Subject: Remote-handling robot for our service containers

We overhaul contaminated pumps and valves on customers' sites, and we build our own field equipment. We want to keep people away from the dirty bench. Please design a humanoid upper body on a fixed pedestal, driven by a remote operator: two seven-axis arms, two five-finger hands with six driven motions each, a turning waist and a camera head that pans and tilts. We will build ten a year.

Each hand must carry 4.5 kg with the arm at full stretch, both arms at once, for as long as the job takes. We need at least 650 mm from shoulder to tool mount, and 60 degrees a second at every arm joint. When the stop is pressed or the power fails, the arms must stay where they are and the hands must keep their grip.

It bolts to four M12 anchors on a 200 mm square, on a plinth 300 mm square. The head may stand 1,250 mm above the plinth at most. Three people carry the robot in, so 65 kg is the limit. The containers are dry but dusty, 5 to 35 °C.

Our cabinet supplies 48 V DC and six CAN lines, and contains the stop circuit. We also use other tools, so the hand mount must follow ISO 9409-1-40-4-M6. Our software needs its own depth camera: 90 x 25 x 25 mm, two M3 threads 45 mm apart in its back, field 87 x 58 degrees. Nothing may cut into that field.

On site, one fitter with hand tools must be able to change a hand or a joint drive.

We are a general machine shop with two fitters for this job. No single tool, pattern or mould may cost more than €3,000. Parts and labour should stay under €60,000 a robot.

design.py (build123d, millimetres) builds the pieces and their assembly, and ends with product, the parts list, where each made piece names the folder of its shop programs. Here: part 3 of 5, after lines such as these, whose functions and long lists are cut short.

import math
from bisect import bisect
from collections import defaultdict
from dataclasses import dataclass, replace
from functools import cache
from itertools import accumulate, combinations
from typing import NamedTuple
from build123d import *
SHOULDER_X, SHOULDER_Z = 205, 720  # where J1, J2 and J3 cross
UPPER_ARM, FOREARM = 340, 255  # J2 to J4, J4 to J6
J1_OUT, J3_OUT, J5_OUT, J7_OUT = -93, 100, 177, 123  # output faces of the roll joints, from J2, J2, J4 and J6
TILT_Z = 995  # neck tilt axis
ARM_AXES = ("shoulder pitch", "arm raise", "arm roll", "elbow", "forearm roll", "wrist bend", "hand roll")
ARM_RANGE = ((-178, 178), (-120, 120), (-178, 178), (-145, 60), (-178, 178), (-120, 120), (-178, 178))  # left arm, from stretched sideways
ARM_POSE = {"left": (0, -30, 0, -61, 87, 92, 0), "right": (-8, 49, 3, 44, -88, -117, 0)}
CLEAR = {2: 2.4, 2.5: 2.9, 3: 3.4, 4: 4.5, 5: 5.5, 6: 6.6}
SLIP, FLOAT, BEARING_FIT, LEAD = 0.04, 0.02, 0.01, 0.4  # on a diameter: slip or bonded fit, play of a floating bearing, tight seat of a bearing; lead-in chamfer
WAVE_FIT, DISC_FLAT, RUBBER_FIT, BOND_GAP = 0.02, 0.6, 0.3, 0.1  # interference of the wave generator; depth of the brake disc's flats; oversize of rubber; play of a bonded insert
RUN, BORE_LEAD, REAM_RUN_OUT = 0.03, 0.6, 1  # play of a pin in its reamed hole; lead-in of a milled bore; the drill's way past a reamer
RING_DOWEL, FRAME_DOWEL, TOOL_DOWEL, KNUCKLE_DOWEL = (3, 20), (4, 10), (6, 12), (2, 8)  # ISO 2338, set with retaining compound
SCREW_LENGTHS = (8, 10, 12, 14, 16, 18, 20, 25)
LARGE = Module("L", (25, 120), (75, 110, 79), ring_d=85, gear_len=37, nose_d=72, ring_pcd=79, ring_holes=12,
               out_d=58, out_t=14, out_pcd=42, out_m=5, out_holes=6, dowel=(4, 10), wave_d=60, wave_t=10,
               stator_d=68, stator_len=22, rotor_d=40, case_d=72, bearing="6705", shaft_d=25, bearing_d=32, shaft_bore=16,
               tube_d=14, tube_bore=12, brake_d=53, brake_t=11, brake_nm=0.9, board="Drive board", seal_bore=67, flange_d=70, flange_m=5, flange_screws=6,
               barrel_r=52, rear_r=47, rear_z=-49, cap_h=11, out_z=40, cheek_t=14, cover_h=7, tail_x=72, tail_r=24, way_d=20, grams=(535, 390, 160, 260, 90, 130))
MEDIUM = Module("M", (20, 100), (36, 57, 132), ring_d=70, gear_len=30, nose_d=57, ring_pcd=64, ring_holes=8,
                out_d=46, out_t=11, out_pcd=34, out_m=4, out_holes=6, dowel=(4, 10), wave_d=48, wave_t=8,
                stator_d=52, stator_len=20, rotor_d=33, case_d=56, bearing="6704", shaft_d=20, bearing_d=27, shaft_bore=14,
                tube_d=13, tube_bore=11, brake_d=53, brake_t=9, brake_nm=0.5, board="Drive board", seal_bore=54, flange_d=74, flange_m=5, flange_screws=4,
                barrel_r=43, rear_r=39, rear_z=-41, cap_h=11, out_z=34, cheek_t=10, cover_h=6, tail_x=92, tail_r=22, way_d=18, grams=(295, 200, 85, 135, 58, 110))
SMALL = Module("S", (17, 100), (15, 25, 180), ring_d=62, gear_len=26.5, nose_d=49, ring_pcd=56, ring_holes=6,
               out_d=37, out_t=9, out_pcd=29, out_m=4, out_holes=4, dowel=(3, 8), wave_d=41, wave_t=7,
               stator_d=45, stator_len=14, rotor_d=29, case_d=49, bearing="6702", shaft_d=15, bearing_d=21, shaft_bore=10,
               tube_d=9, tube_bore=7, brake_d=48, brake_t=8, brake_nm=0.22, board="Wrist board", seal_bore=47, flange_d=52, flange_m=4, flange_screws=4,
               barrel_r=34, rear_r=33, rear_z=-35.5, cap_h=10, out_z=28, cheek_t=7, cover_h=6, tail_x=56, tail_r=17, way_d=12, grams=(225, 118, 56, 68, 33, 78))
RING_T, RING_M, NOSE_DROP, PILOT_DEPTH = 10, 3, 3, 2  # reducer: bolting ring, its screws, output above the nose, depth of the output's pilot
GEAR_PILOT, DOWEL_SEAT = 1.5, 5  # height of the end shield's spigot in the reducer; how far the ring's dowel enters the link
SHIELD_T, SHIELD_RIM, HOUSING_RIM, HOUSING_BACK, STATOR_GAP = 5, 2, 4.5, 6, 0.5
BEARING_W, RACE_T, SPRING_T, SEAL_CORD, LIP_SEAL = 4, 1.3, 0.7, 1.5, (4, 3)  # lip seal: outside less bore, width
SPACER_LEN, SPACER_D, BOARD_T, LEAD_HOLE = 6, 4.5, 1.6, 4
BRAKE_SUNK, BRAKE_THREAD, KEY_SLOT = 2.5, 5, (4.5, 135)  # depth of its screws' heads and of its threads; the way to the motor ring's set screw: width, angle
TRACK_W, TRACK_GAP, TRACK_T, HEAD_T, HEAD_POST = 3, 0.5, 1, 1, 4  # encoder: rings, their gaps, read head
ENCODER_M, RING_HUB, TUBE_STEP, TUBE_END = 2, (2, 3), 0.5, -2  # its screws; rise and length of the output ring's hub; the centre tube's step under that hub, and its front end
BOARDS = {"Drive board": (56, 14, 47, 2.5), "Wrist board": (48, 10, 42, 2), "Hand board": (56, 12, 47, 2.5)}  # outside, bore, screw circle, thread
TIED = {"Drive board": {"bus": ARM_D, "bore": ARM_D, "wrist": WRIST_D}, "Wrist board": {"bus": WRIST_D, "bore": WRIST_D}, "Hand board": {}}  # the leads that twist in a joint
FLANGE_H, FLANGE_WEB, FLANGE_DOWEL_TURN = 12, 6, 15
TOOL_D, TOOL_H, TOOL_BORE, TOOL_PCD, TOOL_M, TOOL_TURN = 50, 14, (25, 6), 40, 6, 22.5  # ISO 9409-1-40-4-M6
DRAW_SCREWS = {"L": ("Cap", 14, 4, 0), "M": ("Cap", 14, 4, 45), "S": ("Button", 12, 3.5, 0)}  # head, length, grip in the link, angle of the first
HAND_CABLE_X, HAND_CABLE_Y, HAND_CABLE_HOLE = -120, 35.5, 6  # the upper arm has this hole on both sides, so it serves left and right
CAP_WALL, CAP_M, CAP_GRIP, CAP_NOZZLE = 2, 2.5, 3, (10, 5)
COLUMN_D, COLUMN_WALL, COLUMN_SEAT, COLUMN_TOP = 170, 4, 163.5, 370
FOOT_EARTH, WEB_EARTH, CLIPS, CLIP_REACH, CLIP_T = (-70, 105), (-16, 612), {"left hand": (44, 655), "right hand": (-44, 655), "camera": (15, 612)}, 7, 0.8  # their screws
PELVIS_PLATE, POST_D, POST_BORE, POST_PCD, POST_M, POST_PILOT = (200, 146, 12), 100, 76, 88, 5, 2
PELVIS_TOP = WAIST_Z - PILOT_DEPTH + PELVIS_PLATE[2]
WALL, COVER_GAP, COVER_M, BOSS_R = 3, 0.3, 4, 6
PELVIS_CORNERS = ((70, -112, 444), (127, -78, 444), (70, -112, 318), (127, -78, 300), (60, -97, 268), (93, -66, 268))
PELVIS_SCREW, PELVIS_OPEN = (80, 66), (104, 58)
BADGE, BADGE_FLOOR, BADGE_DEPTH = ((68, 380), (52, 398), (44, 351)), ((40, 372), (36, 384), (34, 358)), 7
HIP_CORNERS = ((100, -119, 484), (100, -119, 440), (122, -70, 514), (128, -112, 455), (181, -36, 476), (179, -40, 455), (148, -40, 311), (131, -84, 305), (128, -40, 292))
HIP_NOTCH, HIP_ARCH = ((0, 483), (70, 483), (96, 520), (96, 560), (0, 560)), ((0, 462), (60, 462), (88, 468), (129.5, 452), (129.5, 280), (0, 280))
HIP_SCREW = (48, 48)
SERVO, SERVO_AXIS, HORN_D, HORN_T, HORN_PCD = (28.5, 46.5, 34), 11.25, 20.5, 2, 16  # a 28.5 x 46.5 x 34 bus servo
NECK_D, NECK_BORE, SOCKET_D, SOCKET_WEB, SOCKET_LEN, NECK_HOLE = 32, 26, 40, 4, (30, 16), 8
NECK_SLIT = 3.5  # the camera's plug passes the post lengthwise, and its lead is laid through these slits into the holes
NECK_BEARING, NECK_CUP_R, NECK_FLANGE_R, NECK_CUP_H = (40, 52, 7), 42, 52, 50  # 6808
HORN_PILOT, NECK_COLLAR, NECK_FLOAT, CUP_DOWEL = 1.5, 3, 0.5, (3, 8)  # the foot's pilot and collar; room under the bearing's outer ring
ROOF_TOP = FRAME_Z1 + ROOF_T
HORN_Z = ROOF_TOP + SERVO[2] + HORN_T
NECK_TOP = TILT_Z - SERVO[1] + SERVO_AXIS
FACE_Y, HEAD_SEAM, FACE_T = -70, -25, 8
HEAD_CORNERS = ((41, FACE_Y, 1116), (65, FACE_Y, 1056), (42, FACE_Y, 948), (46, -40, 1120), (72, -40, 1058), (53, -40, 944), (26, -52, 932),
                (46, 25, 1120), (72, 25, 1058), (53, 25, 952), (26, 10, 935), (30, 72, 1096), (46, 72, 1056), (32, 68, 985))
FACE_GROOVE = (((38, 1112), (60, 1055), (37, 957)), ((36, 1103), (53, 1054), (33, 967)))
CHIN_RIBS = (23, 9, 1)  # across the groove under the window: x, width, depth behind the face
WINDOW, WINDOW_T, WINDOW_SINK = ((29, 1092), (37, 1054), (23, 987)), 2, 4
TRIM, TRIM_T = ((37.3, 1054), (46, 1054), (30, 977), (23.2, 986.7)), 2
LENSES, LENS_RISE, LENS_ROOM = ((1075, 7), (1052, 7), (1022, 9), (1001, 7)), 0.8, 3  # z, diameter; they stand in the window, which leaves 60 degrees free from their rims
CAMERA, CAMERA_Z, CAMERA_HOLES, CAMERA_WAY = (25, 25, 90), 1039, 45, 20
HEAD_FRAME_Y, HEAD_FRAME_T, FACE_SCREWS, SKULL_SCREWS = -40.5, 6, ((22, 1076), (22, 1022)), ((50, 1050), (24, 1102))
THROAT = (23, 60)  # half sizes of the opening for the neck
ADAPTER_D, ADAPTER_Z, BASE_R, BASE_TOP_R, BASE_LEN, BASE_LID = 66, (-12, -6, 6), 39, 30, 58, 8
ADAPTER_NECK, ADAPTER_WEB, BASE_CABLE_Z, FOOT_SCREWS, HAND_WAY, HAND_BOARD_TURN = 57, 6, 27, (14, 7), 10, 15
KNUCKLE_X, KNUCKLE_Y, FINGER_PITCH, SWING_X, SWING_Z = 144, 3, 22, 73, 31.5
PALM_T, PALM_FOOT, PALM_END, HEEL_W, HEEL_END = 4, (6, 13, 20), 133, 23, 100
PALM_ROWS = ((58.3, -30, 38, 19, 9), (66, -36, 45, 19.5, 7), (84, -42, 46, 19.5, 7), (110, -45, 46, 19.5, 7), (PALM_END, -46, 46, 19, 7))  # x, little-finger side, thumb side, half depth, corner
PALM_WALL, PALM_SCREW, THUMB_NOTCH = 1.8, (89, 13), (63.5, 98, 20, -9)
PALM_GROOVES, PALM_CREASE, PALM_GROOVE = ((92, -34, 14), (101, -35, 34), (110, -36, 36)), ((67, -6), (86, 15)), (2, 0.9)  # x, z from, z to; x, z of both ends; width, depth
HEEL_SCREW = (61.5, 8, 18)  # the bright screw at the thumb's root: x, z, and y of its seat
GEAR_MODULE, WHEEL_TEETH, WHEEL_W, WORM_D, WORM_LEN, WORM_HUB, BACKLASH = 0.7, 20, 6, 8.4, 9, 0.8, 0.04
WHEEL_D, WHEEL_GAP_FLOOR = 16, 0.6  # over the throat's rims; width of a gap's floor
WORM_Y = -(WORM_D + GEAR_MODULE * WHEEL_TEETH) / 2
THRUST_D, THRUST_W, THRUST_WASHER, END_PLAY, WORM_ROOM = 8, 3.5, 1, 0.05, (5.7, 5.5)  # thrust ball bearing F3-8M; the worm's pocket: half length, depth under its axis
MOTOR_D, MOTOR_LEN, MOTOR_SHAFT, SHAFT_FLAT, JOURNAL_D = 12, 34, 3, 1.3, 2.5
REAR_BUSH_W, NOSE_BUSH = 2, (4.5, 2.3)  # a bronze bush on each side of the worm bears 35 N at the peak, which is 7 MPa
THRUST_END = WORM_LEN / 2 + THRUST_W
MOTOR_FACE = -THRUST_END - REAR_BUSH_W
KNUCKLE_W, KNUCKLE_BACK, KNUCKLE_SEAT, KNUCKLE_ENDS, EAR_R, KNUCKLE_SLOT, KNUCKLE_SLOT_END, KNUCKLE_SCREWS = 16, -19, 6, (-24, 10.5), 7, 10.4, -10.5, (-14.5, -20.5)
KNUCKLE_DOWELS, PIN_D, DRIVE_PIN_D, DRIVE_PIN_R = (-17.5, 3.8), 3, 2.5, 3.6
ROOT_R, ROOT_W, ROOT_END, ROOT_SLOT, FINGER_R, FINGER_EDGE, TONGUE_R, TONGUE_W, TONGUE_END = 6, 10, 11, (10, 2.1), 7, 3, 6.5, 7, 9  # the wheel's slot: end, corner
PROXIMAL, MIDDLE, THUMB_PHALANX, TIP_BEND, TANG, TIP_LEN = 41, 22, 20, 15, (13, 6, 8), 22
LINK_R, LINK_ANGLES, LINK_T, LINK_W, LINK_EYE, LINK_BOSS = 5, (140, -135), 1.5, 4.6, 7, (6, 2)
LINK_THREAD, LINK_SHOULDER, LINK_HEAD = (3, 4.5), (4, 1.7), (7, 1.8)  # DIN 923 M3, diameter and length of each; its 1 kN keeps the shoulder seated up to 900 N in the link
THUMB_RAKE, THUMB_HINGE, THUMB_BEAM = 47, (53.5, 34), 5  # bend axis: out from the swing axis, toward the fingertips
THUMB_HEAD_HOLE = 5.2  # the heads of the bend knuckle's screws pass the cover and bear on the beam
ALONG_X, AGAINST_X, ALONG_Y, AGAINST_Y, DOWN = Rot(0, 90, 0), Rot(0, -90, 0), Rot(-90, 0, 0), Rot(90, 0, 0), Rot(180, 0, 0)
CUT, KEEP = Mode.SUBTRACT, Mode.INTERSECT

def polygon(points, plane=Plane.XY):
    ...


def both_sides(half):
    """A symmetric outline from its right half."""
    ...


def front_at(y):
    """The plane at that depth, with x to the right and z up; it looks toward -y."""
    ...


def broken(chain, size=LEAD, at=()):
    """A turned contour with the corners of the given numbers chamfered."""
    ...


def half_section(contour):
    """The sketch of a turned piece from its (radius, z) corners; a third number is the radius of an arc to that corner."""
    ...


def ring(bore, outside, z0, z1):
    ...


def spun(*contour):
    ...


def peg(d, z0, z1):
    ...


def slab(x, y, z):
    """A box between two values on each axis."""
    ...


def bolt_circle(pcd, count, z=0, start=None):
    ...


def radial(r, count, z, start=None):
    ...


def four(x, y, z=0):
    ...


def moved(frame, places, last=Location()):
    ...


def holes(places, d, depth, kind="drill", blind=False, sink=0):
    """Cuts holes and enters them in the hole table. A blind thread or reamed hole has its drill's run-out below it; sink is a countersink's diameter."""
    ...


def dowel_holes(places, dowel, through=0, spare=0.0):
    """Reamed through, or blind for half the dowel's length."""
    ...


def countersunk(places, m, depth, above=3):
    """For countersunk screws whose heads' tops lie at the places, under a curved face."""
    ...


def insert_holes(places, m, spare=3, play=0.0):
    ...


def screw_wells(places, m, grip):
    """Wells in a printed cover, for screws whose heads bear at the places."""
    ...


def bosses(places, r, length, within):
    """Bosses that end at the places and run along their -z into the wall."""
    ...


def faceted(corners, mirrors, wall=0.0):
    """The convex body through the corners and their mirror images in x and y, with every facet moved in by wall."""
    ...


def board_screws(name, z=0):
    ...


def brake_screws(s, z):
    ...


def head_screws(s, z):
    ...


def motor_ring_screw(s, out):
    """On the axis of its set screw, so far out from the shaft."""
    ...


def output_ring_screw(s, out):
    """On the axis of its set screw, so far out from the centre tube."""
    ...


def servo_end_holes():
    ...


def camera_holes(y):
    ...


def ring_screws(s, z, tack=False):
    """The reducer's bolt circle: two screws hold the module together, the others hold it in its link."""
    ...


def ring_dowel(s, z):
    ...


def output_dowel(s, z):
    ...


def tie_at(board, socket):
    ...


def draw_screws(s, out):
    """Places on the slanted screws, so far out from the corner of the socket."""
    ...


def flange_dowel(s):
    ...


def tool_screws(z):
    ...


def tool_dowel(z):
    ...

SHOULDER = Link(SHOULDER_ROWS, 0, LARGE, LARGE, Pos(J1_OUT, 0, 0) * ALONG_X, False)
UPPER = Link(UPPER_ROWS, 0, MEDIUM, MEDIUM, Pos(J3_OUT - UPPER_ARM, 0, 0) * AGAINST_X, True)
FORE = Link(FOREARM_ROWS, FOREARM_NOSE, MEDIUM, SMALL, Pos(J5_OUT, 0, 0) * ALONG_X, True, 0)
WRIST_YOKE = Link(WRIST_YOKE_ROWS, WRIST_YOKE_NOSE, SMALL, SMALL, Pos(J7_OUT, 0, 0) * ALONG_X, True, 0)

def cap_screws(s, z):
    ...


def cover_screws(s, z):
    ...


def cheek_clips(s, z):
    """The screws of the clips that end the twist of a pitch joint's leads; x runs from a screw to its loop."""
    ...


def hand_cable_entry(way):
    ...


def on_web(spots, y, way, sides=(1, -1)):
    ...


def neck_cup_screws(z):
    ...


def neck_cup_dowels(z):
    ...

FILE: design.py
def make_pelvis_cover():
    """Front and back are the same piece."""
    y = PELVIS_CORNERS[0][1]
    pocket = lambda grow, sunk: [polygon(both_sides([(x + grow, z + way * grow) for (x, z), way in zip((half[1], half[0], half[2]), (1, 0, -1))]), front_at(y + depth))
                                 for half, depth in ((BADGE, sunk / 2), (BADGE_FLOOR, BADGE_DEPTH + sunk))]
    with BuildPart() as cover:
        add(faceted(PELVIS_CORNERS, "xy"))
        add(faceted(PELVIS_CORNERS, "xy", 4), mode=CUT)
        loft(pocket(1, 4), ruled=True)
        loft(pocket(0, 0), ruled=True, mode=CUT)
        add([slab((-200, 200), (-COVER_GAP / 2, 200), (200, 500)), slab((-PELVIS_OPEN[0], PELVIS_OPEN[0]), (-PELVIS_OPEN[1], 0), (PELVIS_TOP - 1, 500)), peg(COLUMN_D + 6, 250, 300)], mode=CUT)
        holes(four(*PELVIS_SCREW, PELVIS_TOP + 4)[2:], CLEAR[COVER_M], 4)
    return cover.part


def make_hip_cover():
    """Left and right are the same piece."""
    seats = [Pos(HIP_SCREW[0], way * HIP_SCREW[1], PELVIS_TOP) for way in (1, -1)]
    with BuildPart() as room:
        add(faceted(HIP_CORNERS, "xy", WALL))
        extrude(polygon(both_sides([(x + (1.5 if x else 0), z - WALL) for x, z in HIP_NOTCH]), front_at(0)), 150, both=True, mode=CUT)
    with BuildPart() as cover:
        add(faceted(HIP_CORNERS, "xy"))
        extrude(polygon(both_sides(HIP_NOTCH), front_at(0)), 150, both=True, mode=CUT)
        add(room.part, mode=CUT)
        extrude(polygon(both_sides(HIP_ARCH), front_at(0)), 150, both=True, mode=CUT)
        add([at * peg(2 * BOSS_R + 2, 0, HIP_NOTCH[0][1] - PELVIS_TOP - 1) for at in seats])
        add([slab((-200, COVER_GAP / 2), (-200, 200), (200, 600)), peg(POST_D + 4, 450, 520)], mode=CUT)
        screw_wells(moved(Pos(0, 0, 6), seats), COVER_M, 6)
    return cover.part


# ================================================================ neck and head
NECK_BEARING_Z = ROOF_TOP + NECK_CUP_H - 2 - NECK_BEARING[2]


def neck_cup_contour():
    top, seat, floor = ROOF_TOP + NECK_CUP_H, (NECK_BEARING[1] + FLOAT) / 2, NECK_BEARING_Z - NECK_FLOAT
    return broken([(NECK_CUP_R - 3, ROOF_TOP), (NECK_FLANGE_R, ROOF_TOP), (NECK_FLANGE_R, ROOF_TOP + 4), (NECK_CUP_R, ROOF_TOP + 4), (NECK_CUP_R, top), (seat, top), (seat, floor),
                   (seat - RACE_T, floor), (seat - RACE_T, NECK_BEARING_Z - 3), (NECK_CUP_R - 3, NECK_BEARING_Z - 3)], at=(4, 5))


def make_neck_cup():
    """Stands over the pan servo and guides the neck's bearing, whose outer ring finds its own height."""
    with BuildPart() as cup:
        revolve(half_section(neck_cup_contour()), Axis.Z)
        holes(neck_cup_screws(ROOF_TOP + 4), CLEAR[3], 4)
        dowel_holes(neck_cup_dowels(ROOF_TOP + 4), CUP_DOWEL, 4)
    return cup.part


def neck_socket_contour(length):
    r, bore = (SOCKET_D + BEARING_FIT) / 2, (NECK_D + 0.2) / 2
    return broken([(3, 0), (r, 0), (r, length), (bore, length), (bore, SOCKET_WEB), (3, SOCKET_WEB)], at=(1, 2, 3))


def neck_screws(length, r):
    return radial(r, 2, length - 7, 0)


NECK_FOOT_AT, NECK_CAP_AT = Pos(0, 0, HORN_Z), Pos(0, 0, NECK_TOP) * DOWN
TILT_AT = Location(Plane((SERVO[2] / 2 + HORN_T, 0, TILT_Z), x_dir=(0, -1, 0), z_dir=(1, 0, 0)))


def neck_slit(z0, z1):
    return slab((-NECK_SLIT / 2, NECK_SLIT / 2), (0, SOCKET_D), (z0, z1))


def neck_foot_contour():
    """A pilot centres it on the servo's horn, and a collar stops the bearing's inner ring."""
    r, bore, pilot, top = (SOCKET_D + BEARING_FIT) / 2, (NECK_D + 0.2) / 2, (HORN_D + SLIP) / 2, SOCKET_LEN[0]
    collar, stop = SOCKET_D / 2 + RACE_T, NECK_BEARING_Z + NECK_BEARING[2] - HORN_Z
    return broken([(pilot, -HORN_PILOT), (r, -HORN_PILOT), (r, stop), (collar, stop), (collar, stop + NECK_COLLAR), (r, stop + NECK_COLLAR), (r, top), (bore, top), (bore, SOCKET_WEB),
                   (3, SOCKET_WEB), (3, 0), (pilot, 0)], at=(0, 1, 6, 7))


def make_neck_foot():
    with BuildPart() as socket:
        revolve(half_section(neck_foot_contour()), Axis.Z)
        holes(moved(Location(), bolt_circle(HORN_PCD, 4), DOWN), CLEAR[2], SOCKET_WEB)
        holes(neck_screws(SOCKET_LEN[0], SOCKET_D / 2 + BEARING_FIT), CLEAR[3], 5)
        holes(radial(SOCKET_D / 2 + BEARING_FIT, 1, SOCKET_LEN[0] - 7, 90), NECK_HOLE, 6)
        add(neck_slit(SOCKET_LEN[0] - 7, SOCKET_LEN[0]), mode=CUT)
    return socket.part


def make_neck_cap():
    with BuildPart() as socket:
        revolve(half_section(neck_socket_contour(SOCKET_LEN[1])), Axis.Z)
        holes(moved(NECK_CAP_AT.inverse() * TILT_AT, servo_end_holes(), DOWN), CLEAR[2.5], SOCKET_WEB)
        holes(neck_screws(SOCKET_LEN[1], SOCKET_D / 2 + BEARING_FIT), CLEAR[3], 5)
    return socket.part


NECK_ENDS, NECK_WAYS = (HORN_Z + SOCKET_WEB, NECK_TOP - SOCKET_WEB), (HORN_Z + SOCKET_LEN[0] - 7, NECK_TOP - SOCKET_LEN[1] - 6)


def make_neck_post():
    with BuildPart() as post:
        revolve(ring(NECK_BORE, NECK_D, *NECK_ENDS), Axis.Z)
        holes(moved(NECK_FOOT_AT, neck_screws(SOCKET_LEN[0], NECK_D / 2)) + moved(NECK_CAP_AT, neck_screws(SOCKET_LEN[1], NECK_D / 2)), 3, 4, "tap")
        holes([radial(NECK_D / 2, 1, z, 90)[0] for z in NECK_WAYS], NECK_HOLE, 5)
        add([neck_slit(way, end) for way, end in zip(NECK_WAYS, NECK_ENDS)], mode=CUT)
    return post.part


def make_head_frame():
    """An angle: one leg on the tilt servo's horn, the other behind the camera."""
    x, y, t, half = SERVO[2] / 2 + HORN_T, HEAD_FRAME_Y, HEAD_FRAME_T, FACE_SCREWS[0][0] + 6
    with BuildPart() as frame:
        add(slab((-half, half), (y, y + t), (TILT_Z - 14, FACE_SCREWS[0][1] + 7)))
        add(slab((x, x + t), (y, 14), (TILT_Z - 14, TILT_Z + 14)))
        holes(moved(TILT_AT, bolt_circle(HORN_PCD, 4, t)), CLEAR[2], t)
        holes([Pos(0, y + t, CAMERA_Z) * ALONG_Y], CAMERA_WAY, t)  # the camera's plug is 16.7 over its corners
        holes(camera_holes(y + t) + on_web(FACE_SCREWS, y + t, ALONG_Y), CLEAR[3], t)
    return frame.part


def head_shell(y0, y1):
    with BuildPart() as room:
        add(faceted(HEAD_CORNERS, "x", 2.5))
        add(slab((-100, 100), (-100, FACE_Y + FACE_T), (900, 1200)), mode=CUT)
    with BuildPart() as shell:
        add(faceted(HEAD_CORNERS, "x"))
        add(room.part, mode=CUT)
        with BuildSketch(Plane.XY.offset(900)):
            with Locations((0, 2)):
                RectangleRounded(2 * THROAT[0], 2 * THROAT[1], 12)
        extrude(amount=75, mode=CUT)
        add(slab((-100, 100), (y0, y1), (900, 1200)), mode=KEEP)
    return shell.part


def trim_outline():
    inner, outer, low, corner = TRIM
    return [inner, outer, low, (-low[0], low[1]), (-outer[0], outer[1]), (-inner[0], inner[1]), (-corner[0], corner[1]), corner]


def make_face_shell():
    seats, backs = on_web(FACE_SCREWS, HEAD_FRAME_Y, ALONG_Y), on_web(SKULL_SCREWS, HEAD_SEAM, ALONG_Y)
    with BuildPart() as face:
        add(head_shell(-100, HEAD_SEAM))
        for places in (seats, backs):
            bosses(places, 4.5, places[0].position.Y - FACE_Y - FACE_T + 1, faceted(HEAD_CORNERS, "x", 1))
        extrude(polygon(both_sides(FACE_GROOVE[0]), front_at(FACE_Y)) - polygon(both_sides(FACE_GROOVE[1]), front_at(FACE_Y)), -5, mode=CUT)
        x, wide, sunk = CHIN_RIBS
        add([slab((side * x - wide / 2, side * x + wide / 2), (FACE_Y + sunk, FACE_Y + FACE_T - 1), (FACE_GROOVE[0][2][1], FACE_GROOVE[1][2][1])) for side in (1, -1)])
        extrude(polygon(both_sides(WINDOW), front_at(FACE_Y)), -WINDOW_SINK, mode=CUT)
        with BuildSketch(front_at(FACE_Y)):
            with Locations((0, CAMERA_Z)):
                SlotOverall(CAMERA[2] + 1, CAMERA[0] + 1, rotation=90)
        extrude(amount=-FACE_T, mode=CUT)
        insert_holes(seats + backs, 3, play=BOND_GAP)
    return face.part


def make_skull():
    with BuildPart() as skull:
        add(head_shell(HEAD_SEAM, 100))
        bosses(on_web(SKULL_SCREWS, HEAD_SEAM, AGAINST_Y), 5, 100, faceted(HEAD_CORNERS, "x", 1))
        screw_wells(on_web(SKULL_SCREWS, HEAD_SEAM + 8, ALONG_Y), 3, 8)
    return skull.part


def make_window():
    with BuildPart() as window:
        with BuildSketch(front_at(FACE_Y + WINDOW_SINK)):
            Polygon(*both_sides(WINDOW)[::-1], align=None)
            offset(amount=-COVER_GAP, kind=Kind.INTERSECTION)
            for z, d in LENSES:
                with Locations((0, z)):
                    Circle(d / 2 + LENS_ROOM, mode=CUT)
        extrude(amount=WINDOW_T)
    return window.part


def make_face_trim():
    with BuildPart() as trim:
        extrude(polygon(trim_outline(), front_at(FACE_Y)), TRIM_T)
    return trim.part


# ================================================================ hands
def hand_adapter_contour():
    """Its skirt reaches over the tool flange to the wrist yoke's mouth."""
    low, step, top = ADAPTER_Z
    r, pilot, neck, web = (ADAPTER_D - SLIP) / 2, TOOL_D / 2, ADAPTER_NECK / 2, TOOL_H + ADAPTER_WEB
    return broken([(pilot, low), (r + 1, low), (r + 3, step), (r, step), (r, top), (neck, top), (neck, web), (TOOL_BORE[0] / 2, web), (TOOL_BORE[0] / 2, TOOL_H), (pilot, TOOL_H)], at=(0, 4, 6))


def base_screws():
    return radial(BASE_R - 0.6, 4, 0.5)


def make_hand_adapter():
    with BuildPart() as adapter:
        revolve(half_section(hand_adapter_contour()), Axis.Z)
        holes(tool_screws(TOOL_H + ADAPTER_WEB), CLEAR[TOOL_M], ADAPTER_WEB)
        dowel_holes(tool_dowel(TOOL_H + ADAPTER_WEB), TOOL_DOWEL, ADAPTER_WEB)
        holes(radial(ADAPTER_D / 2, 4, 0.5), 3, (ADAPTER_D - TOOL_D) / 2 + 0.2, "tap")
    return adapter.part


def hand_base_contour():
    low, bore = ADAPTER_Z[1], ADAPTER_D / 2
    return [(bore + LEAD, low), (bore + 3, low), (BASE_R, low + 3), (BASE_R, 14), (BASE_TOP_R + 1, BASE_LEN - 1, -125), (BASE_TOP_R, BASE_LEN), (HAND_WAY / 2, BASE_LEN),
            (HAND_WAY / 2, BASE_LEN - BASE_LID), (BASE_TOP_R - 2, BASE_LEN - BASE_LID), (bore, 30), (bore, low + LEAD)]


def palm_screws(z):
    return four(*FOOT_SCREWS, z)


HAND_BOARD_AT = Rot(0, 0, HAND_BOARD_TURN) * Pos(0, 0, BASE_LEN - BASE_LID - SPACER_LEN) * DOWN


def make_hand_base():
    """Holds the hand's board, whose sockets face the open end, so the hand is wired and comes off as a unit; its z is the hand's x."""
    with BuildPart() as base:
        revolve(half_section(hand_base_contour()), Axis.Z)
        holes(palm_screws(BASE_LEN), CLEAR[3], BASE_LID)
        holes(moved(HAND_BOARD_AT, board_screws("Hand board", -SPACER_LEN)), 2.5, 5.2, "tap", blind=True)
        countersunk(base_screws(), 3, BASE_R - ADAPTER_D / 2, above=0.6)
        holes(radial(BASE_R, 1, BASE_CABLE_Z, HAND_BOARD_TURN), HAND_CABLE_HOLE, 7)
    return base.part


def finger_at(k, side=1):
    return Pos(KNUCKLE_X, KNUCKLE_Y, side * (1.5 - k) * FINGER_PITCH)


def swing_at(side):
    """The thumb's swing drive; side is 1 where the thumb lies toward +z."""
    return Pos(SWING_X, KNUCKLE_Y, side * SWING_Z) * Rot(0, -90 * side, 0)


def knuckle_screws(y):
    return [Pos(x, y, 0) * ALONG_Y for x in KNUCKLE_SCREWS]


def knuckle_dowels(y):
    return [Pos(KNUCKLE_DOWELS[0], y, way * KNUCKLE_DOWELS[1]) * ALONG_Y for way in (1, -1)]


def heel_screw(side, y):
    return Pos(HEEL_SCREW[0], y, side * HEEL_SCREW[1]) * ALONG_Y


def palm_cover_screws(y):
    return [Pos(PALM_SCREW[0], y, way * PALM_SCREW[1]) * AGAINST_Y for way in (1, -1)]


PALM_Y = KNUCKLE_Y + KNUCKLE_SEAT

def make_palm_plate():
    """Carries the five palm drives; one piece serves both hands."""
    half, thick, deep, wide = 1.5 * FINGER_PITCH + KNUCKLE_W / 2, *PALM_FOOT
    with BuildPart() as palm:
        with BuildSketch(front_at(PALM_Y + PALM_T)):
            Polygon((BASE_LEN, -HEEL_W), (HEEL_END, -HEEL_W), (HEEL_END + 12, -half), (PALM_END, -half), (PALM_END, half), (HEEL_END + 12, half), (HEEL_END, HEEL_W), (BASE_LEN, HEEL_W), align=None)
        extrude(amount=PALM_T)
        add(slab((BASE_LEN, BASE_LEN + thick), (-deep + 1, PALM_Y), (-wide, wide)))
        for at in [*map(finger_at, range(4)), swing_at(1), swing_at(-1)]:
            holes(moved(at, knuckle_screws(KNUCKLE_SEAT + PALM_T)), CLEAR[2.5], PALM_T)
            dowel_holes(moved(at, knuckle_dowels(KNUCKLE_SEAT + PALM_T)), KNUCKLE_DOWEL, PALM_T)
        holes([heel_screw(side, PALM_Y + PALM_T) for side in (1, -1)], 2.5, 6, "tap", blind=True)
        holes(palm_cover_screws(PALM_Y), CLEAR[3], PALM_T)
        holes(moved(ALONG_X, palm_screws(BASE_LEN), DOWN), 3, thick, "tap")
        holes([Pos(BASE_LEN, 0, 0) * AGAINST_X], HAND_WAY, thick)
    return palm.part


@cache
def palm_body(wall=0.0):
    with BuildPart() as body:
        for k, (x, z0, z1, half, corner) in enumerate(PALM_ROWS):
            with BuildSketch(Plane.YZ.offset(x + {0: -0.01, len(PALM_ROWS) - 1: 0.01}.get(k, 0) * bool(wall))):
                with Locations((0, (z0 + z1) / 2)):
                    RectangleRounded(2 * (half - wall), z1 - z0 - 2 * wall, corner - wall)
        loft(ruled=True)
    return body.part


def palm_shell(y0, y1):
    x0, x1, z, y = THUMB_NOTCH
    with BuildPart() as shell:
        add(palm_body())
        add([palm_body(PALM_WALL), slab((x0, x1), (y, 30), (z, 60))], mode=CUT)
        add(slab((0, 200), (y0, y1), (-60, 60)), mode=KEEP)
    return shell.part


def palm_lines(wide):
    """The grooves across the palm, and the crease round the thumb's root."""
    with BuildSketch(front_at(30)) as lines:
        for a, b in (*(((x, z0), (x, z1)) for x, z0, z1 in PALM_GROOVES), PALM_CREASE):
            SlotCenterPoint(((a[0] + b[0]) / 2, (a[1] + b[1]) / 2), b, wide)
    return lines.sketch


def make_palm_cover(side):
    (wide, deep), face, seat = PALM_GROOVE, PALM_ROWS[2][3], HEEL_SCREW[2]
    with BuildPart() as cover:
        add(palm_shell(PALM_Y + 0.2, 30))
        add(extrude(palm_lines(wide + 3), 30 - face + deep + PALM_WALL, mode=Mode.PRIVATE) & palm_body(1))
        extrude(palm_lines(wide), 30 - face + deep, mode=CUT)
        bosses(palm_cover_screws(PALM_Y + PALM_T), 4.5, 10, palm_body(1))
        bosses([heel_screw(1, PALM_Y + PALM_T) * DOWN], 3, 10, palm_body(1))
        screw_wells([heel_screw(1, seat)], 2.5, seat - PALM_Y - PALM_T)
        insert_holes(palm_cover_screws(PALM_Y + PALM_T), 3, spare=1, play=BOND_GAP)
        if side < 0:
            mirror(about=Plane.XY, mode=Mode.REPLACE)
    return cover.part


def make_hand_back(side):
    with BuildPart() as cover:
        add(palm_shell(-30, PALM_Y))
        bosses(moved(Location(), palm_cover_screws(PALM_Y), DOWN), 4.8, 40, palm_body(1))
        screw_wells(palm_cover_screws(PALM_Y - 12), 3, 12)
        if side < 0:
            mirror(about=Plane.XY, mode=Mode.REPLACE)
    return cover.part


def slot_across(x0, x1, width, y0, y1, corner):
    """A milled slot through y, symmetric in z."""
    with BuildPart() as slot:
        with BuildSketch(front_at(y1)):
            with Locations(((x0 + x1) / 2, 0)):
                RectangleRounded(x1 - x0, width, corner)
        extrude(amount=y1 - y0)
    return slot.part


def link_pin_at(k):
    """Where the coupling link is pinned on the knuckle (0) and on the middle phalanx (1)."""
    a = math.radians(LINK_ANGLES[k])
    return Pos(LINK_R * math.cos(a), LINK_R * math.sin(a), KNUCKLE_W / 2 + LINK_BOSS[1])


def link_boss(k):
    return link_pin_at(k) * peg(LINK_BOSS[0], -LINK_BOSS[1] - KNUCKLE_W, 0)


LINK_LEN = (Pos(PROXIMAL, 0, 0) * link_pin_at(1)).position.sub(link_pin_at(0).position).length


def make_knuckle():
    """Holds a gear motor, and its worm between two thrust bearings and two bushes; the hinge is z, the finger lies along x and bends toward y. The slot's floor stops the open finger."""
    x0, x1 = KNUCKLE_ENDS
    with BuildPart() as knuckle:
        with BuildSketch():
            with BuildLine():
                Polyline((0, EAR_R), (-EAR_R, KNUCKLE_SEAT), (x0, KNUCKLE_SEAT), (x0, KNUCKLE_BACK), (x1 - 4, KNUCKLE_BACK), (x1, KNUCKLE_BACK + 4), (x1, -ROOT_R), (EAR_R, 0))
                RadiusArc((EAR_R, 0), (0, EAR_R), -EAR_R)
            make_face()
        extrude(amount=KNUCKLE_W / 2, both=True)
        add(link_boss(0))
        add([slot_across(KNUCKLE_SLOT_END, 20, KNUCKLE_SLOT, -ROOT_R, 10, 3.1), slot_across(-WORM_ROOM[0], WORM_ROOM[0], KNUCKLE_SLOT, WORM_Y - WORM_ROOM[1], 0, 3.1)], mode=CUT)
        holes([Pos(x0, WORM_Y, 0) * AGAINST_X], MOTOR_D, -THRUST_END - x0, "flat", blind=True, sink=MOTOR_D + 2 * LEAD)
        holes([Pos(-THRUST_END, WORM_Y, 0) * AGAINST_X], THRUST_D + 0.1, 2 * THRUST_END + END_PLAY, "flat", blind=True)
        holes([Pos(THRUST_END + END_PLAY, WORM_Y, 0) * AGAINST_X], NOSE_BUSH[0], x1 - THRUST_END - END_PLAY, "ream")
        holes([Pos(0, 0, KNUCKLE_W / 2)], PIN_D + RUN, KNUCKLE_W, "ream")
        holes([link_pin_at(0)], LINK_THREAD[0], LINK_BOSS[1] + (KNUCKLE_W - KNUCKLE_SLOT) / 2, "tap")
        holes(knuckle_screws(KNUCKLE_SEAT), 2.5, 6.8, "tap", blind=True)
        dowel_holes(knuckle_dowels(KNUCKLE_SEAT), KNUCKLE_DOWEL)
    return knuckle.part


def worm_bush_contour(nose):
    """The bush in the knuckle's nose is pressed in; the rear one is bonded in the motor's bore."""
    bore, outside, wide = (JOURNAL_D, NOSE_BUSH[0] + WAVE_FIT, NOSE_BUSH[1]) if nose else (MOTOR_SHAFT, MOTOR_D - FLOAT, REAR_BUSH_W)
    return broken([((bore + RUN) / 2, 0), (outside / 2, 0), (outside / 2, wide), ((bore + RUN) / 2, wide)], 0.3, (2,))


def make_worm_bush(nose):
    with BuildPart() as bush:
        revolve(half_section(worm_bush_contour(nose)), Axis.Z)
    return bush.part


WORM_PITCH, FLANK = math.pi * GEAR_MODULE, math.tan(math.radians(20))
WORM_TIP, WORM_ROOT = WORM_D / 2 + GEAR_MODULE, WORM_D / 2 - 1.25 * GEAR_MODULE
LEAD_ANGLE = math.degrees(math.atan(GEAR_MODULE / WORM_D))


def worm_gap(r):
    """Half the width of the worm's groove at a radius."""
    return WORM_PITCH / 4 + BACKLASH / 4 + (r - WORM_D / 2) * FLANK


def worm_contour():
    """Both ends are chamfered to the root, so that the thread runs out blunt."""
    a, hub, end, shoulder = SHAFT_FLAT, WORM_ROOT - 0.1, WORM_LEN / 2, WORM_LEN / 2 - WORM_HUB
    crest = shoulder - WORM_TIP + hub
    return [(a, -end), (hub, -end), (hub, -shoulder), (WORM_TIP, -crest), (WORM_TIP, crest), (hub, shoulder), (hub, end), (a, end)]


def worm_bore():
    with BuildSketch() as bore:
        Circle((MOTOR_SHAFT + SLIP) / 2)
        split(bisect_by=Plane.YZ.offset(SHAFT_FLAT + SLIP / 2), keep=Keep.BOTTOM)
    return bore.sketch


def make_worm():
    """One right-handed start; the groove passes +x at z = 0."""
    out = WORM_TIP + 0.1
    groove = Solid.sweep(polygon([(WORM_ROOT, -worm_gap(WORM_ROOT)), (out, -worm_gap(out)), (out, worm_gap(out)), (WORM_ROOT, worm_gap(WORM_ROOT))], Plane.XZ).face(),
                         Edge.make_helix(WORM_PITCH, WORM_PITCH, WORM_D / 2), is_frenet=True)
    with BuildPart() as worm:
        revolve(half_section(worm_contour()), Axis.Z)
        extrude(worm_bore(), WORM_LEN, both=True, mode=CUT)
        for turn in range(-3, 3):
            add(Pos(0, 0, turn * WORM_PITCH) * groove, mode=CUT, clean=False)
    return worm.part


def wheel_flank(y, z, way):
    """Radius and angle at which the wheel meets that point of the worm's flank which lies y toward it and z aside."""
    pitch, r, rise, deep = GEAR_MODULE * WHEEL_TEETH / 2, math.hypot(y, z), GEAR_MODULE / 2, y - WORM_D / 2
    along = way * (WORM_PITCH / 2 - worm_gap(r) + BACKLASH / 2) + rise * math.atan2(z, y)
    touch = deep / (way * FLANK * y / r + rise * z / r ** 2)
    return math.hypot(pitch - deep, touch), math.atan2(touch, pitch - deep) - (touch - along) / pitch


def wheel_gap():
    """The room that the worm's thread sweeps between two teeth, about +x."""
    with BuildPart() as gap:
        for k in range(-3, 4):
            z = k * (WHEEL_W + 0.2) / 6
            tip, clear, last = math.sqrt(WORM_TIP ** 2 - z * z), math.sqrt((WORM_D - WORM_ROOT) ** 2 - z * z), WORM_ROOT + 0.05
            flanks = [[wheel_flank(tip + (last - tip) * i / 4, z, way) for i in range(5)] for way in (-1, 1)]
            middle, floor = (flanks[0][0][1] + flanks[1][0][1]) / 2, -WORM_Y - clear
            a, b = ([(r * math.cos(t), r * math.sin(t)) for r, t in [(floor, middle + way * WHEEL_GAP_FLOOR / 2 / floor), *flank]] for way, flank in zip((-1, 1), flanks))
            with BuildSketch(Plane.XY.offset(z)):
                with BuildLine():
                    Spline(*a[1:])
                    Spline(*b[1:])
                    Polyline(a[1], a[0], b[0], b[1])
                    Line(a[-1], b[-1])
                make_face()
        loft()
    return gap.part


def worm_wheel_contour():
    a, b, end, throat = (PIN_D + RUN) / 2, WHEEL_D / 2, WHEEL_W / 2, WORM_D / 2 - GEAR_MODULE
    rim = math.sqrt(throat ** 2 - (WORM_Y + b) ** 2)
    return [(a, -end), (b, -end), (b, -rim), (b, rim, throat), (b, end), (a, end)]


def make_worm_wheel():
    """Throated, with one tooth on +x."""
    gap = wheel_gap()
    with BuildPart() as wheel:
        revolve(half_section(worm_wheel_contour()), Axis.Z)
        for at in bolt_circle(0, WHEEL_TEETH):
            add(at * gap, mode=CUT, clean=False)
        holes([Pos(0, 0, WHEEL_W / 2)], PIN_D + RUN, WHEEL_W, "ream")
        holes([Pos(DRIVE_PIN_R, 0, WHEEL_W / 2)], DRIVE_PIN_D + RUN, WHEEL_W, "ream")
    return wheel.part


def root_fork():
    """The end of a phalanx that straddles the worm wheel."""
    with BuildPart() as fork:
        with BuildSketch():
            Circle(ROOT_R)
            Rectangle(ROOT_END + 1, 2 * ROOT_R, align=(Align.MIN, Align.CENTER))
        extrude(amount=ROOT_W / 2, both=True)
    return fork.part


def root_cuts():
    add(slot_across(-10, ROOT_SLOT[0], WHEEL_W + 0.1, -10, 10, ROOT_SLOT[1]), mode=CUT)
    holes([Pos(0, 0, ROOT_W / 2)], PIN_D + RUN, ROOT_W, "ream")
    holes([Pos(DRIVE_PIN_R, 0, ROOT_W / 2)], DRIVE_PIN_D + RUN, ROOT_W, "ream")


def finger_bar(x0, x1):
    with BuildPart() as bar:
        with BuildSketch(Plane.YZ.offset(x0)):
            RectangleRounded(2 * FINGER_R, KNUCKLE_W, FINGER_EDGE)
        extrude(amount=x1 - x0)
    return bar.part


def tip_at(x):
    return Pos(x, 0, 0) * Rot(0, 0, TIP_BEND)


def tang(x):
    """The blade that a fingertip is bonded on, with the wedge that squares its shoulder."""
    lean = FINGER_R * math.tan(math.radians(TIP_BEND))
    with BuildPart() as end:
        add(finger_bar(x - lean - 0.5, x + lean + 1))
        split(bisect_by=Plane(tip_at(x) * ALONG_X), keep=Keep.BOTTOM)
        add(tip_at(x) * slab((-1, TANG[0]), (-TANG[1] / 2, TANG[1] / 2), (-TANG[2] / 2, TANG[2] / 2)))
    return end.part


def make_proximal():
    with BuildPart() as phalanx:
        add([root_fork(), finger_bar(ROOT_END, PROXIMAL - TONGUE_END)])
        with BuildSketch():
            with Locations((PROXIMAL, 0)):
                Circle(TONGUE_R)
                Rectangle(TONGUE_END + 1, 2 * TONGUE_R, align=(Align.MAX, Align.CENTER))
        extrude(amount=TONGUE_W / 2, both=True)
        root_cuts()
        holes([Pos(PROXIMAL, 0, TONGUE_W / 2)], PIN_D + RUN, TONGUE_W, "ream")
    return phalanx.part


def make_middle():
    with BuildPart() as phalanx:
        with BuildSketch():
            Circle(FINGER_R)
            Rectangle(TONGUE_END + 3, 2 * FINGER_R, align=(Align.MIN, Align.CENTER))
        extrude(amount=KNUCKLE_W / 2, both=True)
        add([finger_bar(TONGUE_END + 3, MIDDLE - 2), tang(MIDDLE), link_boss(1)])
        rounder = spun((0, -FINGER_EDGE), (2, -FINGER_EDGE), (2 + FINGER_EDGE, 0, FINGER_EDGE), (0, 0))  # the rounded edges run out before the fork
        add([flip * Pos(TONGUE_END + 3, way * (FINGER_R + 2), KNUCKLE_W / 2) * rounder for flip in (Location(), DOWN) for way in (1, -1)], mode=CUT)
        add(slot_across(-12, TONGUE_END + 2, TONGUE_W + 0.2, -10, 10, 3.1), mode=CUT)
        holes([Pos(0, 0, KNUCKLE_W / 2)], PIN_D + RUN, KNUCKLE_W, "ream")
        holes([link_pin_at(1)], LINK_THREAD[0], LINK_BOSS[1] + (KNUCKLE_W - TONGUE_W) / 2, "tap")
    return phalanx.part


def make_thumb_phalanx():
    with BuildPart() as phalanx:
        add([root_fork(), finger_bar(ROOT_END, THUMB_PHALANX - 2), tang(THUMB_PHALANX)])
        root_cuts()
    return phalanx.part


def make_fingertip():
    with BuildPart() as tip:
        for x, deep, wide in ((0, 14, 16), (8, 13.4, 15.4), (15, 11.6, 13.6), (19.7, 8, 10), (TIP_LEN, 3, 4.4)):
            with BuildSketch(Plane.YZ.offset(x)):
                RectangleRounded(deep, wide, min(4.5 + x / 12, 0.45 * deep))
        loft()
        add(slab((0, TANG[0] + 0.3), (-TANG[1] / 2, TANG[1] / 2), (-TANG[2] / 2, TANG[2] / 2)), mode=CUT)
    return tip.part


def make_finger_link():
    with BuildPart() as link:
        with BuildSketch():
            SlotCenterPoint((LINK_LEN / 2, 0), (0, 0), LINK_W)
            with Locations((0, 0), (LINK_LEN, 0)):
                Circle(LINK_EYE / 2)
        extrude(amount=LINK_T)
        holes([Pos(x, 0, LINK_T) for x in (0, LINK_LEN)], LINK_SHOULDER[0] + RUN, LINK_T, "ream")
    return link.part


# The bend drive's frame in the thumb base, whose swing axis is z and whose fingertips lie toward +z
BEND_AT = Pos(THUMB_HINGE[0], 0, THUMB_HINGE[1]) * AGAINST_Y * Rot(0, 0, THUMB_RAKE)


def make_thumb_base():
    """A cranked beam from the swing drive's wheel to the seat of the bend drive."""
    flat = lambda x, y: ((BEND_AT * Pos(x, y, 0)).position.X, (BEND_AT * Pos(x, y, 0)).position.Z)
    seat, back, start = KNUCKLE_SEAT, KNUCKLE_SEAT + THUMB_BEAM, -44
    with BuildPart() as base:
        add(root_fork())
        extrude(polygon([(ROOT_END, -ROOT_W / 2), (ROOT_END + 6, -ROOT_W / 2), flat(start, seat), flat(-11, seat), flat(-11, back), flat(start - 1, back), (ROOT_END, ROOT_W / 2)], front_at(0)), ROOT_R, both=True)
        root_cuts()
        holes(moved(BEND_AT, knuckle_screws(back)), CLEAR[2.5], THUMB_BEAM)
        dowel_holes(moved(BEND_AT, knuckle_dowels(back)), KNUCKLE_DOWEL, THUMB_BEAM)
    return base.part


def make_thumb_cover():
    """A sleeve over the bend drive, in that drive's frame."""
    back, end = KNUCKLE_SEAT + THUMB_BEAM, MOTOR_FACE - MOTOR_LEN - 4
    with BuildPart() as cover:
        for x, y0, y1, wide in ((end, -17.5, back + 2, 17), (-39, -20.5, back + 2, 20), (-26, -21.5, back + 2, 21), (-11, -21.5, back + 2, 21)):
            with BuildSketch(Plane.YZ.offset(x)):
                with Locations(((y0 + y1) / 2, 0)):
                    RectangleRounded(y1 - y0, wide, 3.5)
        loft(ruled=True)
        add([Pos(0, WORM_Y, 0) * ALONG_X * peg(MOTOR_D + 1, MOTOR_FACE - MOTOR_LEN - 1.5, 0), slab((-60, 0), (-5, back), (-ROOT_R - 0.2, ROOT_R + 0.2)), slab((-60, -39), (-3, 20), (-12, 12)),
             slab((KNUCKLE_ENDS[0] - 0.3, 0), (KNUCKLE_BACK - 0.2, KNUCKLE_SEAT + 0.2), (-KNUCKLE_W / 2 - 0.2, KNUCKLE_W / 2 + 0.2))], mode=CUT)
        holes(knuckle_screws(back + 2), THUMB_HEAD_HOLE, 2)
        holes(knuckle_dowels(back + 2), CLEAR[2], 2)
        holes([Pos(end, WORM_Y, 0) * AGAINST_X], 4, 4)  # for the motor's lead
    return cover.part


# ================================================================ assembly
PLACES, BODIES = defaultdict(list), defaultdict(list)
JOINS, JOINTS, STOPS, COUPLES, LOOPS, DRIVES, TOOLS, CABLES = [], [], [], [], [], [], [], []
MODULES, HAND_BOARDS = {}, {}  # where the boards lie, for the cables
UP, UNDER, AHEAD, BEHIND, PLUS_Y, MINUS_Y = (0, 0, 1), (0, 0, -1), (1, 0, 0), (-1, 0, 0), (0, 1, 0), (0, -1, 0)
HERE = Location()


def point(frame, x=0, y=0, z=0):
    return [round(v, 4) for v in (frame * Pos(x, y, z)).position]


def heading(frame, way=UP):
    return [round(v, 6) for v in (frame * Pos(*way)).position - frame.position]


def copy(piece, at, body):
    PLACES[piece].append(at)
    BODIES[body].append(f"{piece}-{len(PLACES[piece])}")
    return BODIES[body][-1]


def placed(piece, part):
    return [at * part for at in PLACES[piece]]


class Steps(list):
    """An order of assembly, or that of a group which is built aside. Ways are given in the frame of what is put."""

    def step(self, names, at, way, travel):
        self.append({"put": names, "from": heading(at, way), "travel": travel} if self else {"put": names})
        return names

    def put(self, piece, at, body, way=UP, travel=120):
        return self.step([copy(piece, at, body)], at, way, travel)[0]

    def unit(self, parts, at, way=UP, travel=120):
        return self.step([copy(piece, at, body) for piece, body in parts], at, way, travel)

    def many(self, piece, places, body, travel=40):
        ways = defaultdict(list)
        for at in places:
            ways[tuple(round(v, 3) for v in heading(at))].append(at)
        return [name for same in ways.values() for name in self.step([copy(piece, at, body) for at in same], same[0], UP, travel)]

    def screws(self, kind, m, length, places, body, travel=None):
        return self.many(f"{kind} screw M{m:g}x{length}", places, body, travel or length + 30)

    def inserts(self, m, places, host, body):
        JOINS.extend([name, host, "press"] for name in self.many(f"Insert M{m}", places, body))

    def bonded_inserts(self, places, host, body):
        JOINS.extend([name, host, "glue"] for name in self.many("Bonded insert", places, body))  # resin doesn't melt

    def bushes(self, hole, places, host, body):
        JOINS.extend([name, host, "press"] for name in self.many(f"Cable bush {hole}", places, body))

    def grip(self, hole, at, host, body):
        JOINS.append([self.put(f"Cable grip {hole}", at, body, travel=20), host, "press"])

    def dowels(self, dowel, places, host, body, sunk=None, travel=40):
        """Each goes so far below its place, or half its length."""
        JOINS.extend([name, host, "glue"] for name in self.many("Dowel {}x{}".format(*dowel), moved(HERE, places, Pos(0, 0, -(sunk or dowel[1] / 2))), body, travel))

    def group(self, name, steps, at=HERE, way=UP, travel=150):
        first = not self
        self.append({"group": name, "steps": steps})
        self.append({"put": [f"@{name}"]} if first else {"put": [f"@{name}"], "from": heading(at, way), "travel": travel})


def hinge(name, on, moves, at, way=UP, span=None, pose=0):
    JOINTS.append({"name": name, "type": "hinge", "on": on, "moves": moves, "at": point(at), "axis": heading(at, way), **({"range": [span[0] - pose, span[1] - pose]} if span else {})})


def fit_module(order, s, joint, at, angle, housed, driven, tied=("bore",)):
    """Builds a joint module aside, slides it into its seat and bolts it there. Returns the frame of its output. tied: the sockets whose leads twist."""
    out, rotor, size, m = at * Rot(0, 0, angle), f"{joint} rotor", s.name, s.motor
    motor = at * Pos(0, 0, s.gear_back - m.gear_back)
    races = [(f"Bearing {s.bearing} inner", rotor), (f"Bearing {s.bearing} outer", housed)]
    spindle, reducer, module = Steps(), Steps(), Steps()
    shaft = spindle.put(f"Rotor shaft {m.name}", motor, rotor)
    seal = spindle.put(f"Lip seal {m.name}", motor, rotor, travel=20)
    front = spindle.unit(races, at * Pos(0, 0, s.gear_back - SHIELD_T), UNDER)
    magnets = spindle.put(f"Rotor {m.name}", motor, rotor, UNDER)
    rear = spindle.unit(races, at * Pos(0, 0, s.floor - BEARING_W), UNDER)
    housing = module.put(f"Motor housing {size}", at, housed)
    stator = module.put(f"Stator {m.name}", motor, housed)
    module.put(f"Wave spring {m.name}", at * Pos(0, 0, s.floor - BEARING_W - SPRING_T), housed)
    module.group(f"{joint} spindle", spindle, at)
    shield = module.put(f"End shield {size}", at, housed)
    wave = module.put(f"Wave generator {size}", at, rotor, travel=30)  # pressed to the collar, with the shaft standing on its rear end
    module.put(f"O-ring {size}", at * Pos(0, 0, s.gear_back + GEAR_PILOT + 0.6), housed)
    fixed, cup = reducer.step([copy(f"Reducer ring {size}", at, housed), copy(f"Reducer output {size}", out, driven)], at, UP, 60)
    tube = reducer.put(f"Centre tube {size}", out, driven, UNDER, 60)  # bonded on the bench; its clean rear end then passes the lip seal
    module.group(f"{joint} reducer", reducer, at, UP, 100)
    module.screws("Cap", RING_M, 16, moved(at, ring_screws(s, s.gear_back + RING_T, tack=True)), housed, 60)
    module.dowels(RING_DOWEL, [at * ring_dowel(s, s.seat)], fixed, housed, DOWEL_SEAT, 60)
    module.dowels(s.dowel, [out * output_dowel(s, 0)], cup, driven)
    module.unit([(f"Brake {m.name}", housed), (f"Brake disc {m.name}", rotor)], motor, UNDER)
    thread = BOARDS[s.board][3]
    module.screws("Cap", thread, max(k for k in SCREW_LENGTHS if k <= s.brake_t - BRAKE_SUNK + 4.5), moved(at, brake_screws(s, s.brake_back + BRAKE_SUNK)), housed)
    # Set screws hold both encoder rings, so that brake, reducer and rotor come apart with keys alone.
    module.put(f"Motor encoder ring {m.name}", motor, rotor, UNDER)
    module.screws("Set", ENCODER_M, 4, [motor * motor_ring_screw(m, 4)], rotor)
    module.put(f"Output encoder ring {m.name}", motor, driven, UNDER)
    module.screws("Set", ENCODER_M, 2, [motor * output_ring_screw(m, 2)], driven)
    module.put(f"Encoder head {m.name}", motor, housed, UNDER)
    module.screws("Cap", ENCODER_M, 5, moved(at, head_screws(s, s.brake_back - TRACK_GAP - HEAD_T)), housed)
    board, wired = at * Pos(0, 0, s.board_z) * Rot(0, 180, 0), Steps()
    MODULES[joint] = s, board, housed
    card = wired.put(s.board, board, housed)
    JOINS.append([wired.put(f"Grommet {BOARDS[s.board][1]}", board, housed, travel=10), card, "snap"])
    module.group(f"{joint} board", wired, board, UP, 40)
    module.screws("Cap", thread, 10, moved(at, board_screws(s.board, s.board_z - BOARD_T), DOWN), housed)
    for socket in tied:
        tie = copy(f"Cable tie {TIED[s.board][socket]}", board * tie_at(s.board, socket), housed)
        module.append({"put": [tie], "in_place": "tied"})
        JOINS.append([tie, card, "tie"])
    order.group(f"{joint} module", module, at)
    order.screws("Cap", RING_M, 25, moved(at, ring_screws(s, s.gear_back + RING_T)), housed, 80)
    JOINS.extend([[front[0], shaft, "press"], [rear[0], shaft, "press"], [wave, shaft, "press"], [seal, shaft, "press"], [magnets, shaft, "glue"],
                  [stator, housing, "glue"], [front[1], shield, "glue"], [tube, cup, "glue"]])
    hinge(rotor, housed, rotor, at)
    COUPLES.append({"follows": rotor, "drive": joint, "ratio": -s.gear[1], "between": [wave, cup], "unit": True})
    DRIVES.append({"joint": joint, "by": [stator, magnets], "rated": s.duty[0], "peak": s.duty[1], "speed": s.duty[2], "brake": True})
    return out


def bolt_output(order, s, out, grip, body, travel=None):
    """The longest screws that stay 1 off the floor of the reducer's threads."""
    order.screws("Cap", s.out_m, max(k for k in SCREW_LENGTHS if k <= grip + s.out_t - 2.5), moved(out, bolt_circle(s.out_pcd, s.out_holes, grip)), body, travel)


def fit_flange(order, s, out, body):
    flange = order.put(f"Output flange {s.name}", out, body)
    order.bushes(s.way_d, [out * Pos(0, 0, FLANGE_H - LEAD)], flange, body)
    bolt_output(order, s, out, FLANGE_WEB, body)
    order.dowels(s.dowel, moved(out, flange_dowel(s)), flange, body)


def screw_socket(order, s, out, body):
    head, length, grip, _ = DRAW_SCREWS[s.name]
    order.screws(head, s.flange_m, length, moved(out, draw_screws(s, grip)), body)


def fit_clips(order, places, body):
    order.many("Cable clip", places, body)
    order.screws("Button", 3, 5, moved(HERE, places, Pos(0, 0, 2 * CLIP_T)), body)


def fit_pitch_joint(order, s, joint, barrel, angle, link, housed, driven):
    """The module in its barrel, the cap behind it, and the next link with its cheek and cover on the output."""
    out = fit_module(order, s, joint, barrel * Pos(0, 0, s.out_z), angle, housed, driven, ("wrist",) if s is MEDIUM else ("bus", "bore"))
    rear = barrel * Pos(0, 0, s.rear_z) * DOWN
    cap = order.put(f"Joint cap {s.name}", rear, housed, travel=40)
    if s is SMALL:
        order.grip(HAND_CABLE_HOLE, rear * Pos(0, 0, s.cap_h + CAP_NOZZLE[1]), cap, housed)
    order.screws("Button", CAP_M, 8, moved(rear, cap_screws(s, CAP_GRIP)), housed)
    order.bushes(s.way_d, [out * Pos(x, 0, s.cheek_t) for x in (0, s.tail_x)], order.put(link, barrel * Rot(0, 0, angle), driven), driven)
    bolt_output(order, s, out, s.cheek_t, driven)
    fit_clips(order, moved(out, cheek_clips(s, s.cheek_t)), driven)
    order.put(f"Cheek cover {s.name}", out * Pos(0, 0, s.cheek_t), driven, travel=30)
    order.screws("Button", CAP_M, 8, moved(out, cover_screws(s, s.cheek_t + CAP_GRIP)), driven)


def arm_frames(side):
    """The frames of the arm's mount and its seven links: x along the link, z along the pitch axes."""
    q = ARM_POSE[side]
    frames = [Rot(0, 0, 0 if side == "left" else 180) * Pos(SHOULDER_X, 0, SHOULDER_Z)]
    for k, reach in enumerate((0, 0, UPPER_ARM, 0, FOREARM, 0, J7_OUT)):
        frames.append(frames[-1] * Pos(reach, 0, 0) * (Rot(0, 0, q[k]) if k % 2 else Rot(q[k], 0, 0)))
    return frames


def arm_bodies(side):
    return ["torso", *(f"{side} {link}" for link in ("shoulder", "shoulder yoke", "upper arm", "forearm", "wrist", "wrist yoke", "hand"))]


def fit_arm(order, side):
    q, f, b, j = ARM_POSE[side], arm_frames(side), arm_bodies(side), [f"{side} {axis}" for axis in ARM_AXES]
    for k, (low, high) in enumerate(ARM_RANGE):
        hinge(j[k], b[k], b[k + 1], f[k + 1], UP if k % 2 else AHEAD, (low, high) if side == "left" else (-high, -low), q[k])
    out = fit_module(order, LARGE, j[0], f[0] * SHOULDER.roll_at, q[0], b[0], b[1])
    fit_flange(order, LARGE, out, b[1])
    order.put("Shoulder", f[1], b[1], AHEAD, 40)
    screw_socket(order, LARGE, out, b[1])
    fit_pitch_joint(order, LARGE, j[1], f[1], q[1], "Shoulder yoke", b[1], b[2])
    upper = Steps()
    casting, back = upper.put("Upper arm", f[3], b[3]), 1 if side == "left" else -1
    upper.grip(HAND_CABLE_HOLE, f[3] * hand_cable_entry(back), casting, b[3])
    JOINS.append([upper.put("Blanking plug", f[3] * hand_cable_entry(-back), b[3], travel=20), casting, "press"])
    out = fit_module(upper, MEDIUM, j[2], f[3] * UPPER.roll_at, q[2], b[3], b[2])
    JOINS.append([upper.put("Yellow ring", f[3] * UPPER.roll_at * Pos(0, 0, UPPER.mouth_z), b[3]), casting, "glue"])
    fit_flange(upper, MEDIUM, out, b[2])
    order.group(f"{side} upper arm", upper, f[3], AHEAD, 60)
    screw_socket(order, MEDIUM, out, b[2])
    fit_pitch_joint(order, MEDIUM, j[3], f[3], q[3], "Forearm", b[3], b[4])
    out = fit_module(order, SMALL, j[4], f[4] * FORE.roll_at, q[4], b[4], b[5])
    fit_flange(order, SMALL, out, b[5])
    order.put("Wrist", f[5], b[5], AHEAD, 40)
    screw_socket(order, SMALL, out, b[5])
    fit_pitch_joint(order, SMALL, j[5], f[5], q[5], "Wrist yoke", b[5], b[6])
    out = fit_module(order, SMALL, j[6], f[6] * WRIST_YOKE.roll_at, q[6], b[6], b[7], tied=())
    flange = order.put("Tool flange", out, b[7])
    bolt_output(order, SMALL, out, FLANGE_WEB, b[7])
    order.dowels(TOOL_DOWEL, moved(out, tool_dowel(TOOL_H)), flange, b[7])
    fit_hand(order, side, b[7])


def hand_frame(side):
    return arm_frames(side)[7] * Rot(180 if side == "left" else 0, 0, 0)


def outer_angle(bend):
    """How far the crossed link bends the middle phalanx when the knuckle bends so far."""
    low, high = -10, 125
    for _ in range(40):
        mid = (low + high) / 2
        pin = Rot(0, 0, bend) * Pos(PROXIMAL, 0, 0) * Rot(0, 0, mid) * link_pin_at(1)
        low, high = (mid, high) if (pin.position - link_pin_at(0).position).length < LINK_LEN else (low, mid)
    return low


def worm_drive(joint, at, angle, span, phalanx, turned, on, moves, flip=HERE):
    """A knuckle with its motor and worm, and a phalanx with its wheel. Returns its steps and the copies of knuckle and phalanx."""
    steps, spun_by, axis, bent = Steps(), f"{joint} worm", at * Pos(0, WORM_Y, 0), at * Rot(0, 0, angle)
    knuckle = steps.put("Thumb knuckle" if "thumb" in joint else "Knuckle", at, on)
    spun_to = axis * ALONG_X * Rot(0, 0, 90 - WHEEL_TEETH * angle)
    worm, motor, shaft = copy("Worm", spun_to, spun_by), copy("Finger motor", axis, on), copy("Finger motor shaft", spun_to, spun_by)
    races = [("Thrust bearing shaft washer", spun_by), ("Thrust bearing housing washer", on)]
    nose = steps.put("Nose bush", axis * Pos(KNUCKLE_ENDS[1], 0, 0) * AGAINST_X, on, UNDER, 10)
    steps.unit(races, axis * ALONG_X * Pos(0, 0, WORM_LEN / 2), UNDER, 50)
    steps.step([worm], at, PLUS_Y, 40)
    steps.unit(races, axis * AGAINST_X * Pos(0, 0, WORM_LEN / 2), UP, 50)
    rear = steps.put("Rear bush", axis * Pos(MOTOR_FACE, 0, 0) * ALONG_X, on, UNDER, 30)
    steps.step([motor, shaft], axis, BEHIND, 50)
    bone = turned.put(phalanx, bent * flip, moves)
    wheel = turned.put("Worm wheel", bent, moves, BEHIND, 30)
    pin = turned.put("Drive pin", bent * Pos(DRIVE_PIN_R, 0, -ROOT_W / 2), moves, travel=25)
    steps.group(f"{joint} phalanx", turned, at, PLUS_Y, 40)
    hinge_pin = steps.put("Hinge pin", at * Pos(0, 0, -KNUCKLE_W / 2), on, travel=30)
    # Pins are too small to press in aluminium: a drop of retaining compound goes in from outside once the joint is together.
    # The worm floats on the shaft's flat, so its thrust passes the gear motor's own bearing by. The bushes align the motor while its bond cures.
    JOINS.extend([[nose, knuckle, "press"], [rear, knuckle, "glue"], [motor, knuckle, "glue"], [pin, bone, "glue"], [pin, wheel, "glue"], [hinge_pin, knuckle, "glue"]])
    hinge(joint, on, moves, at, span=(0, span), pose=angle)
    STOPS.append({"joint": joint, "at": -angle, "between": [bone, knuckle]})
    hinge(spun_by, on, spun_by, axis, AHEAD)
    COUPLES.append({"follows": spun_by, "drive": joint, "ratio": -WHEEL_TEETH, "between": [worm, wheel]})
    DRIVES.append({"joint": joint, "by": [motor, shaft], "rated": 0.6, "peak": 1.2, "speed": 45, "brake": False})
    return steps, knuckle, bone
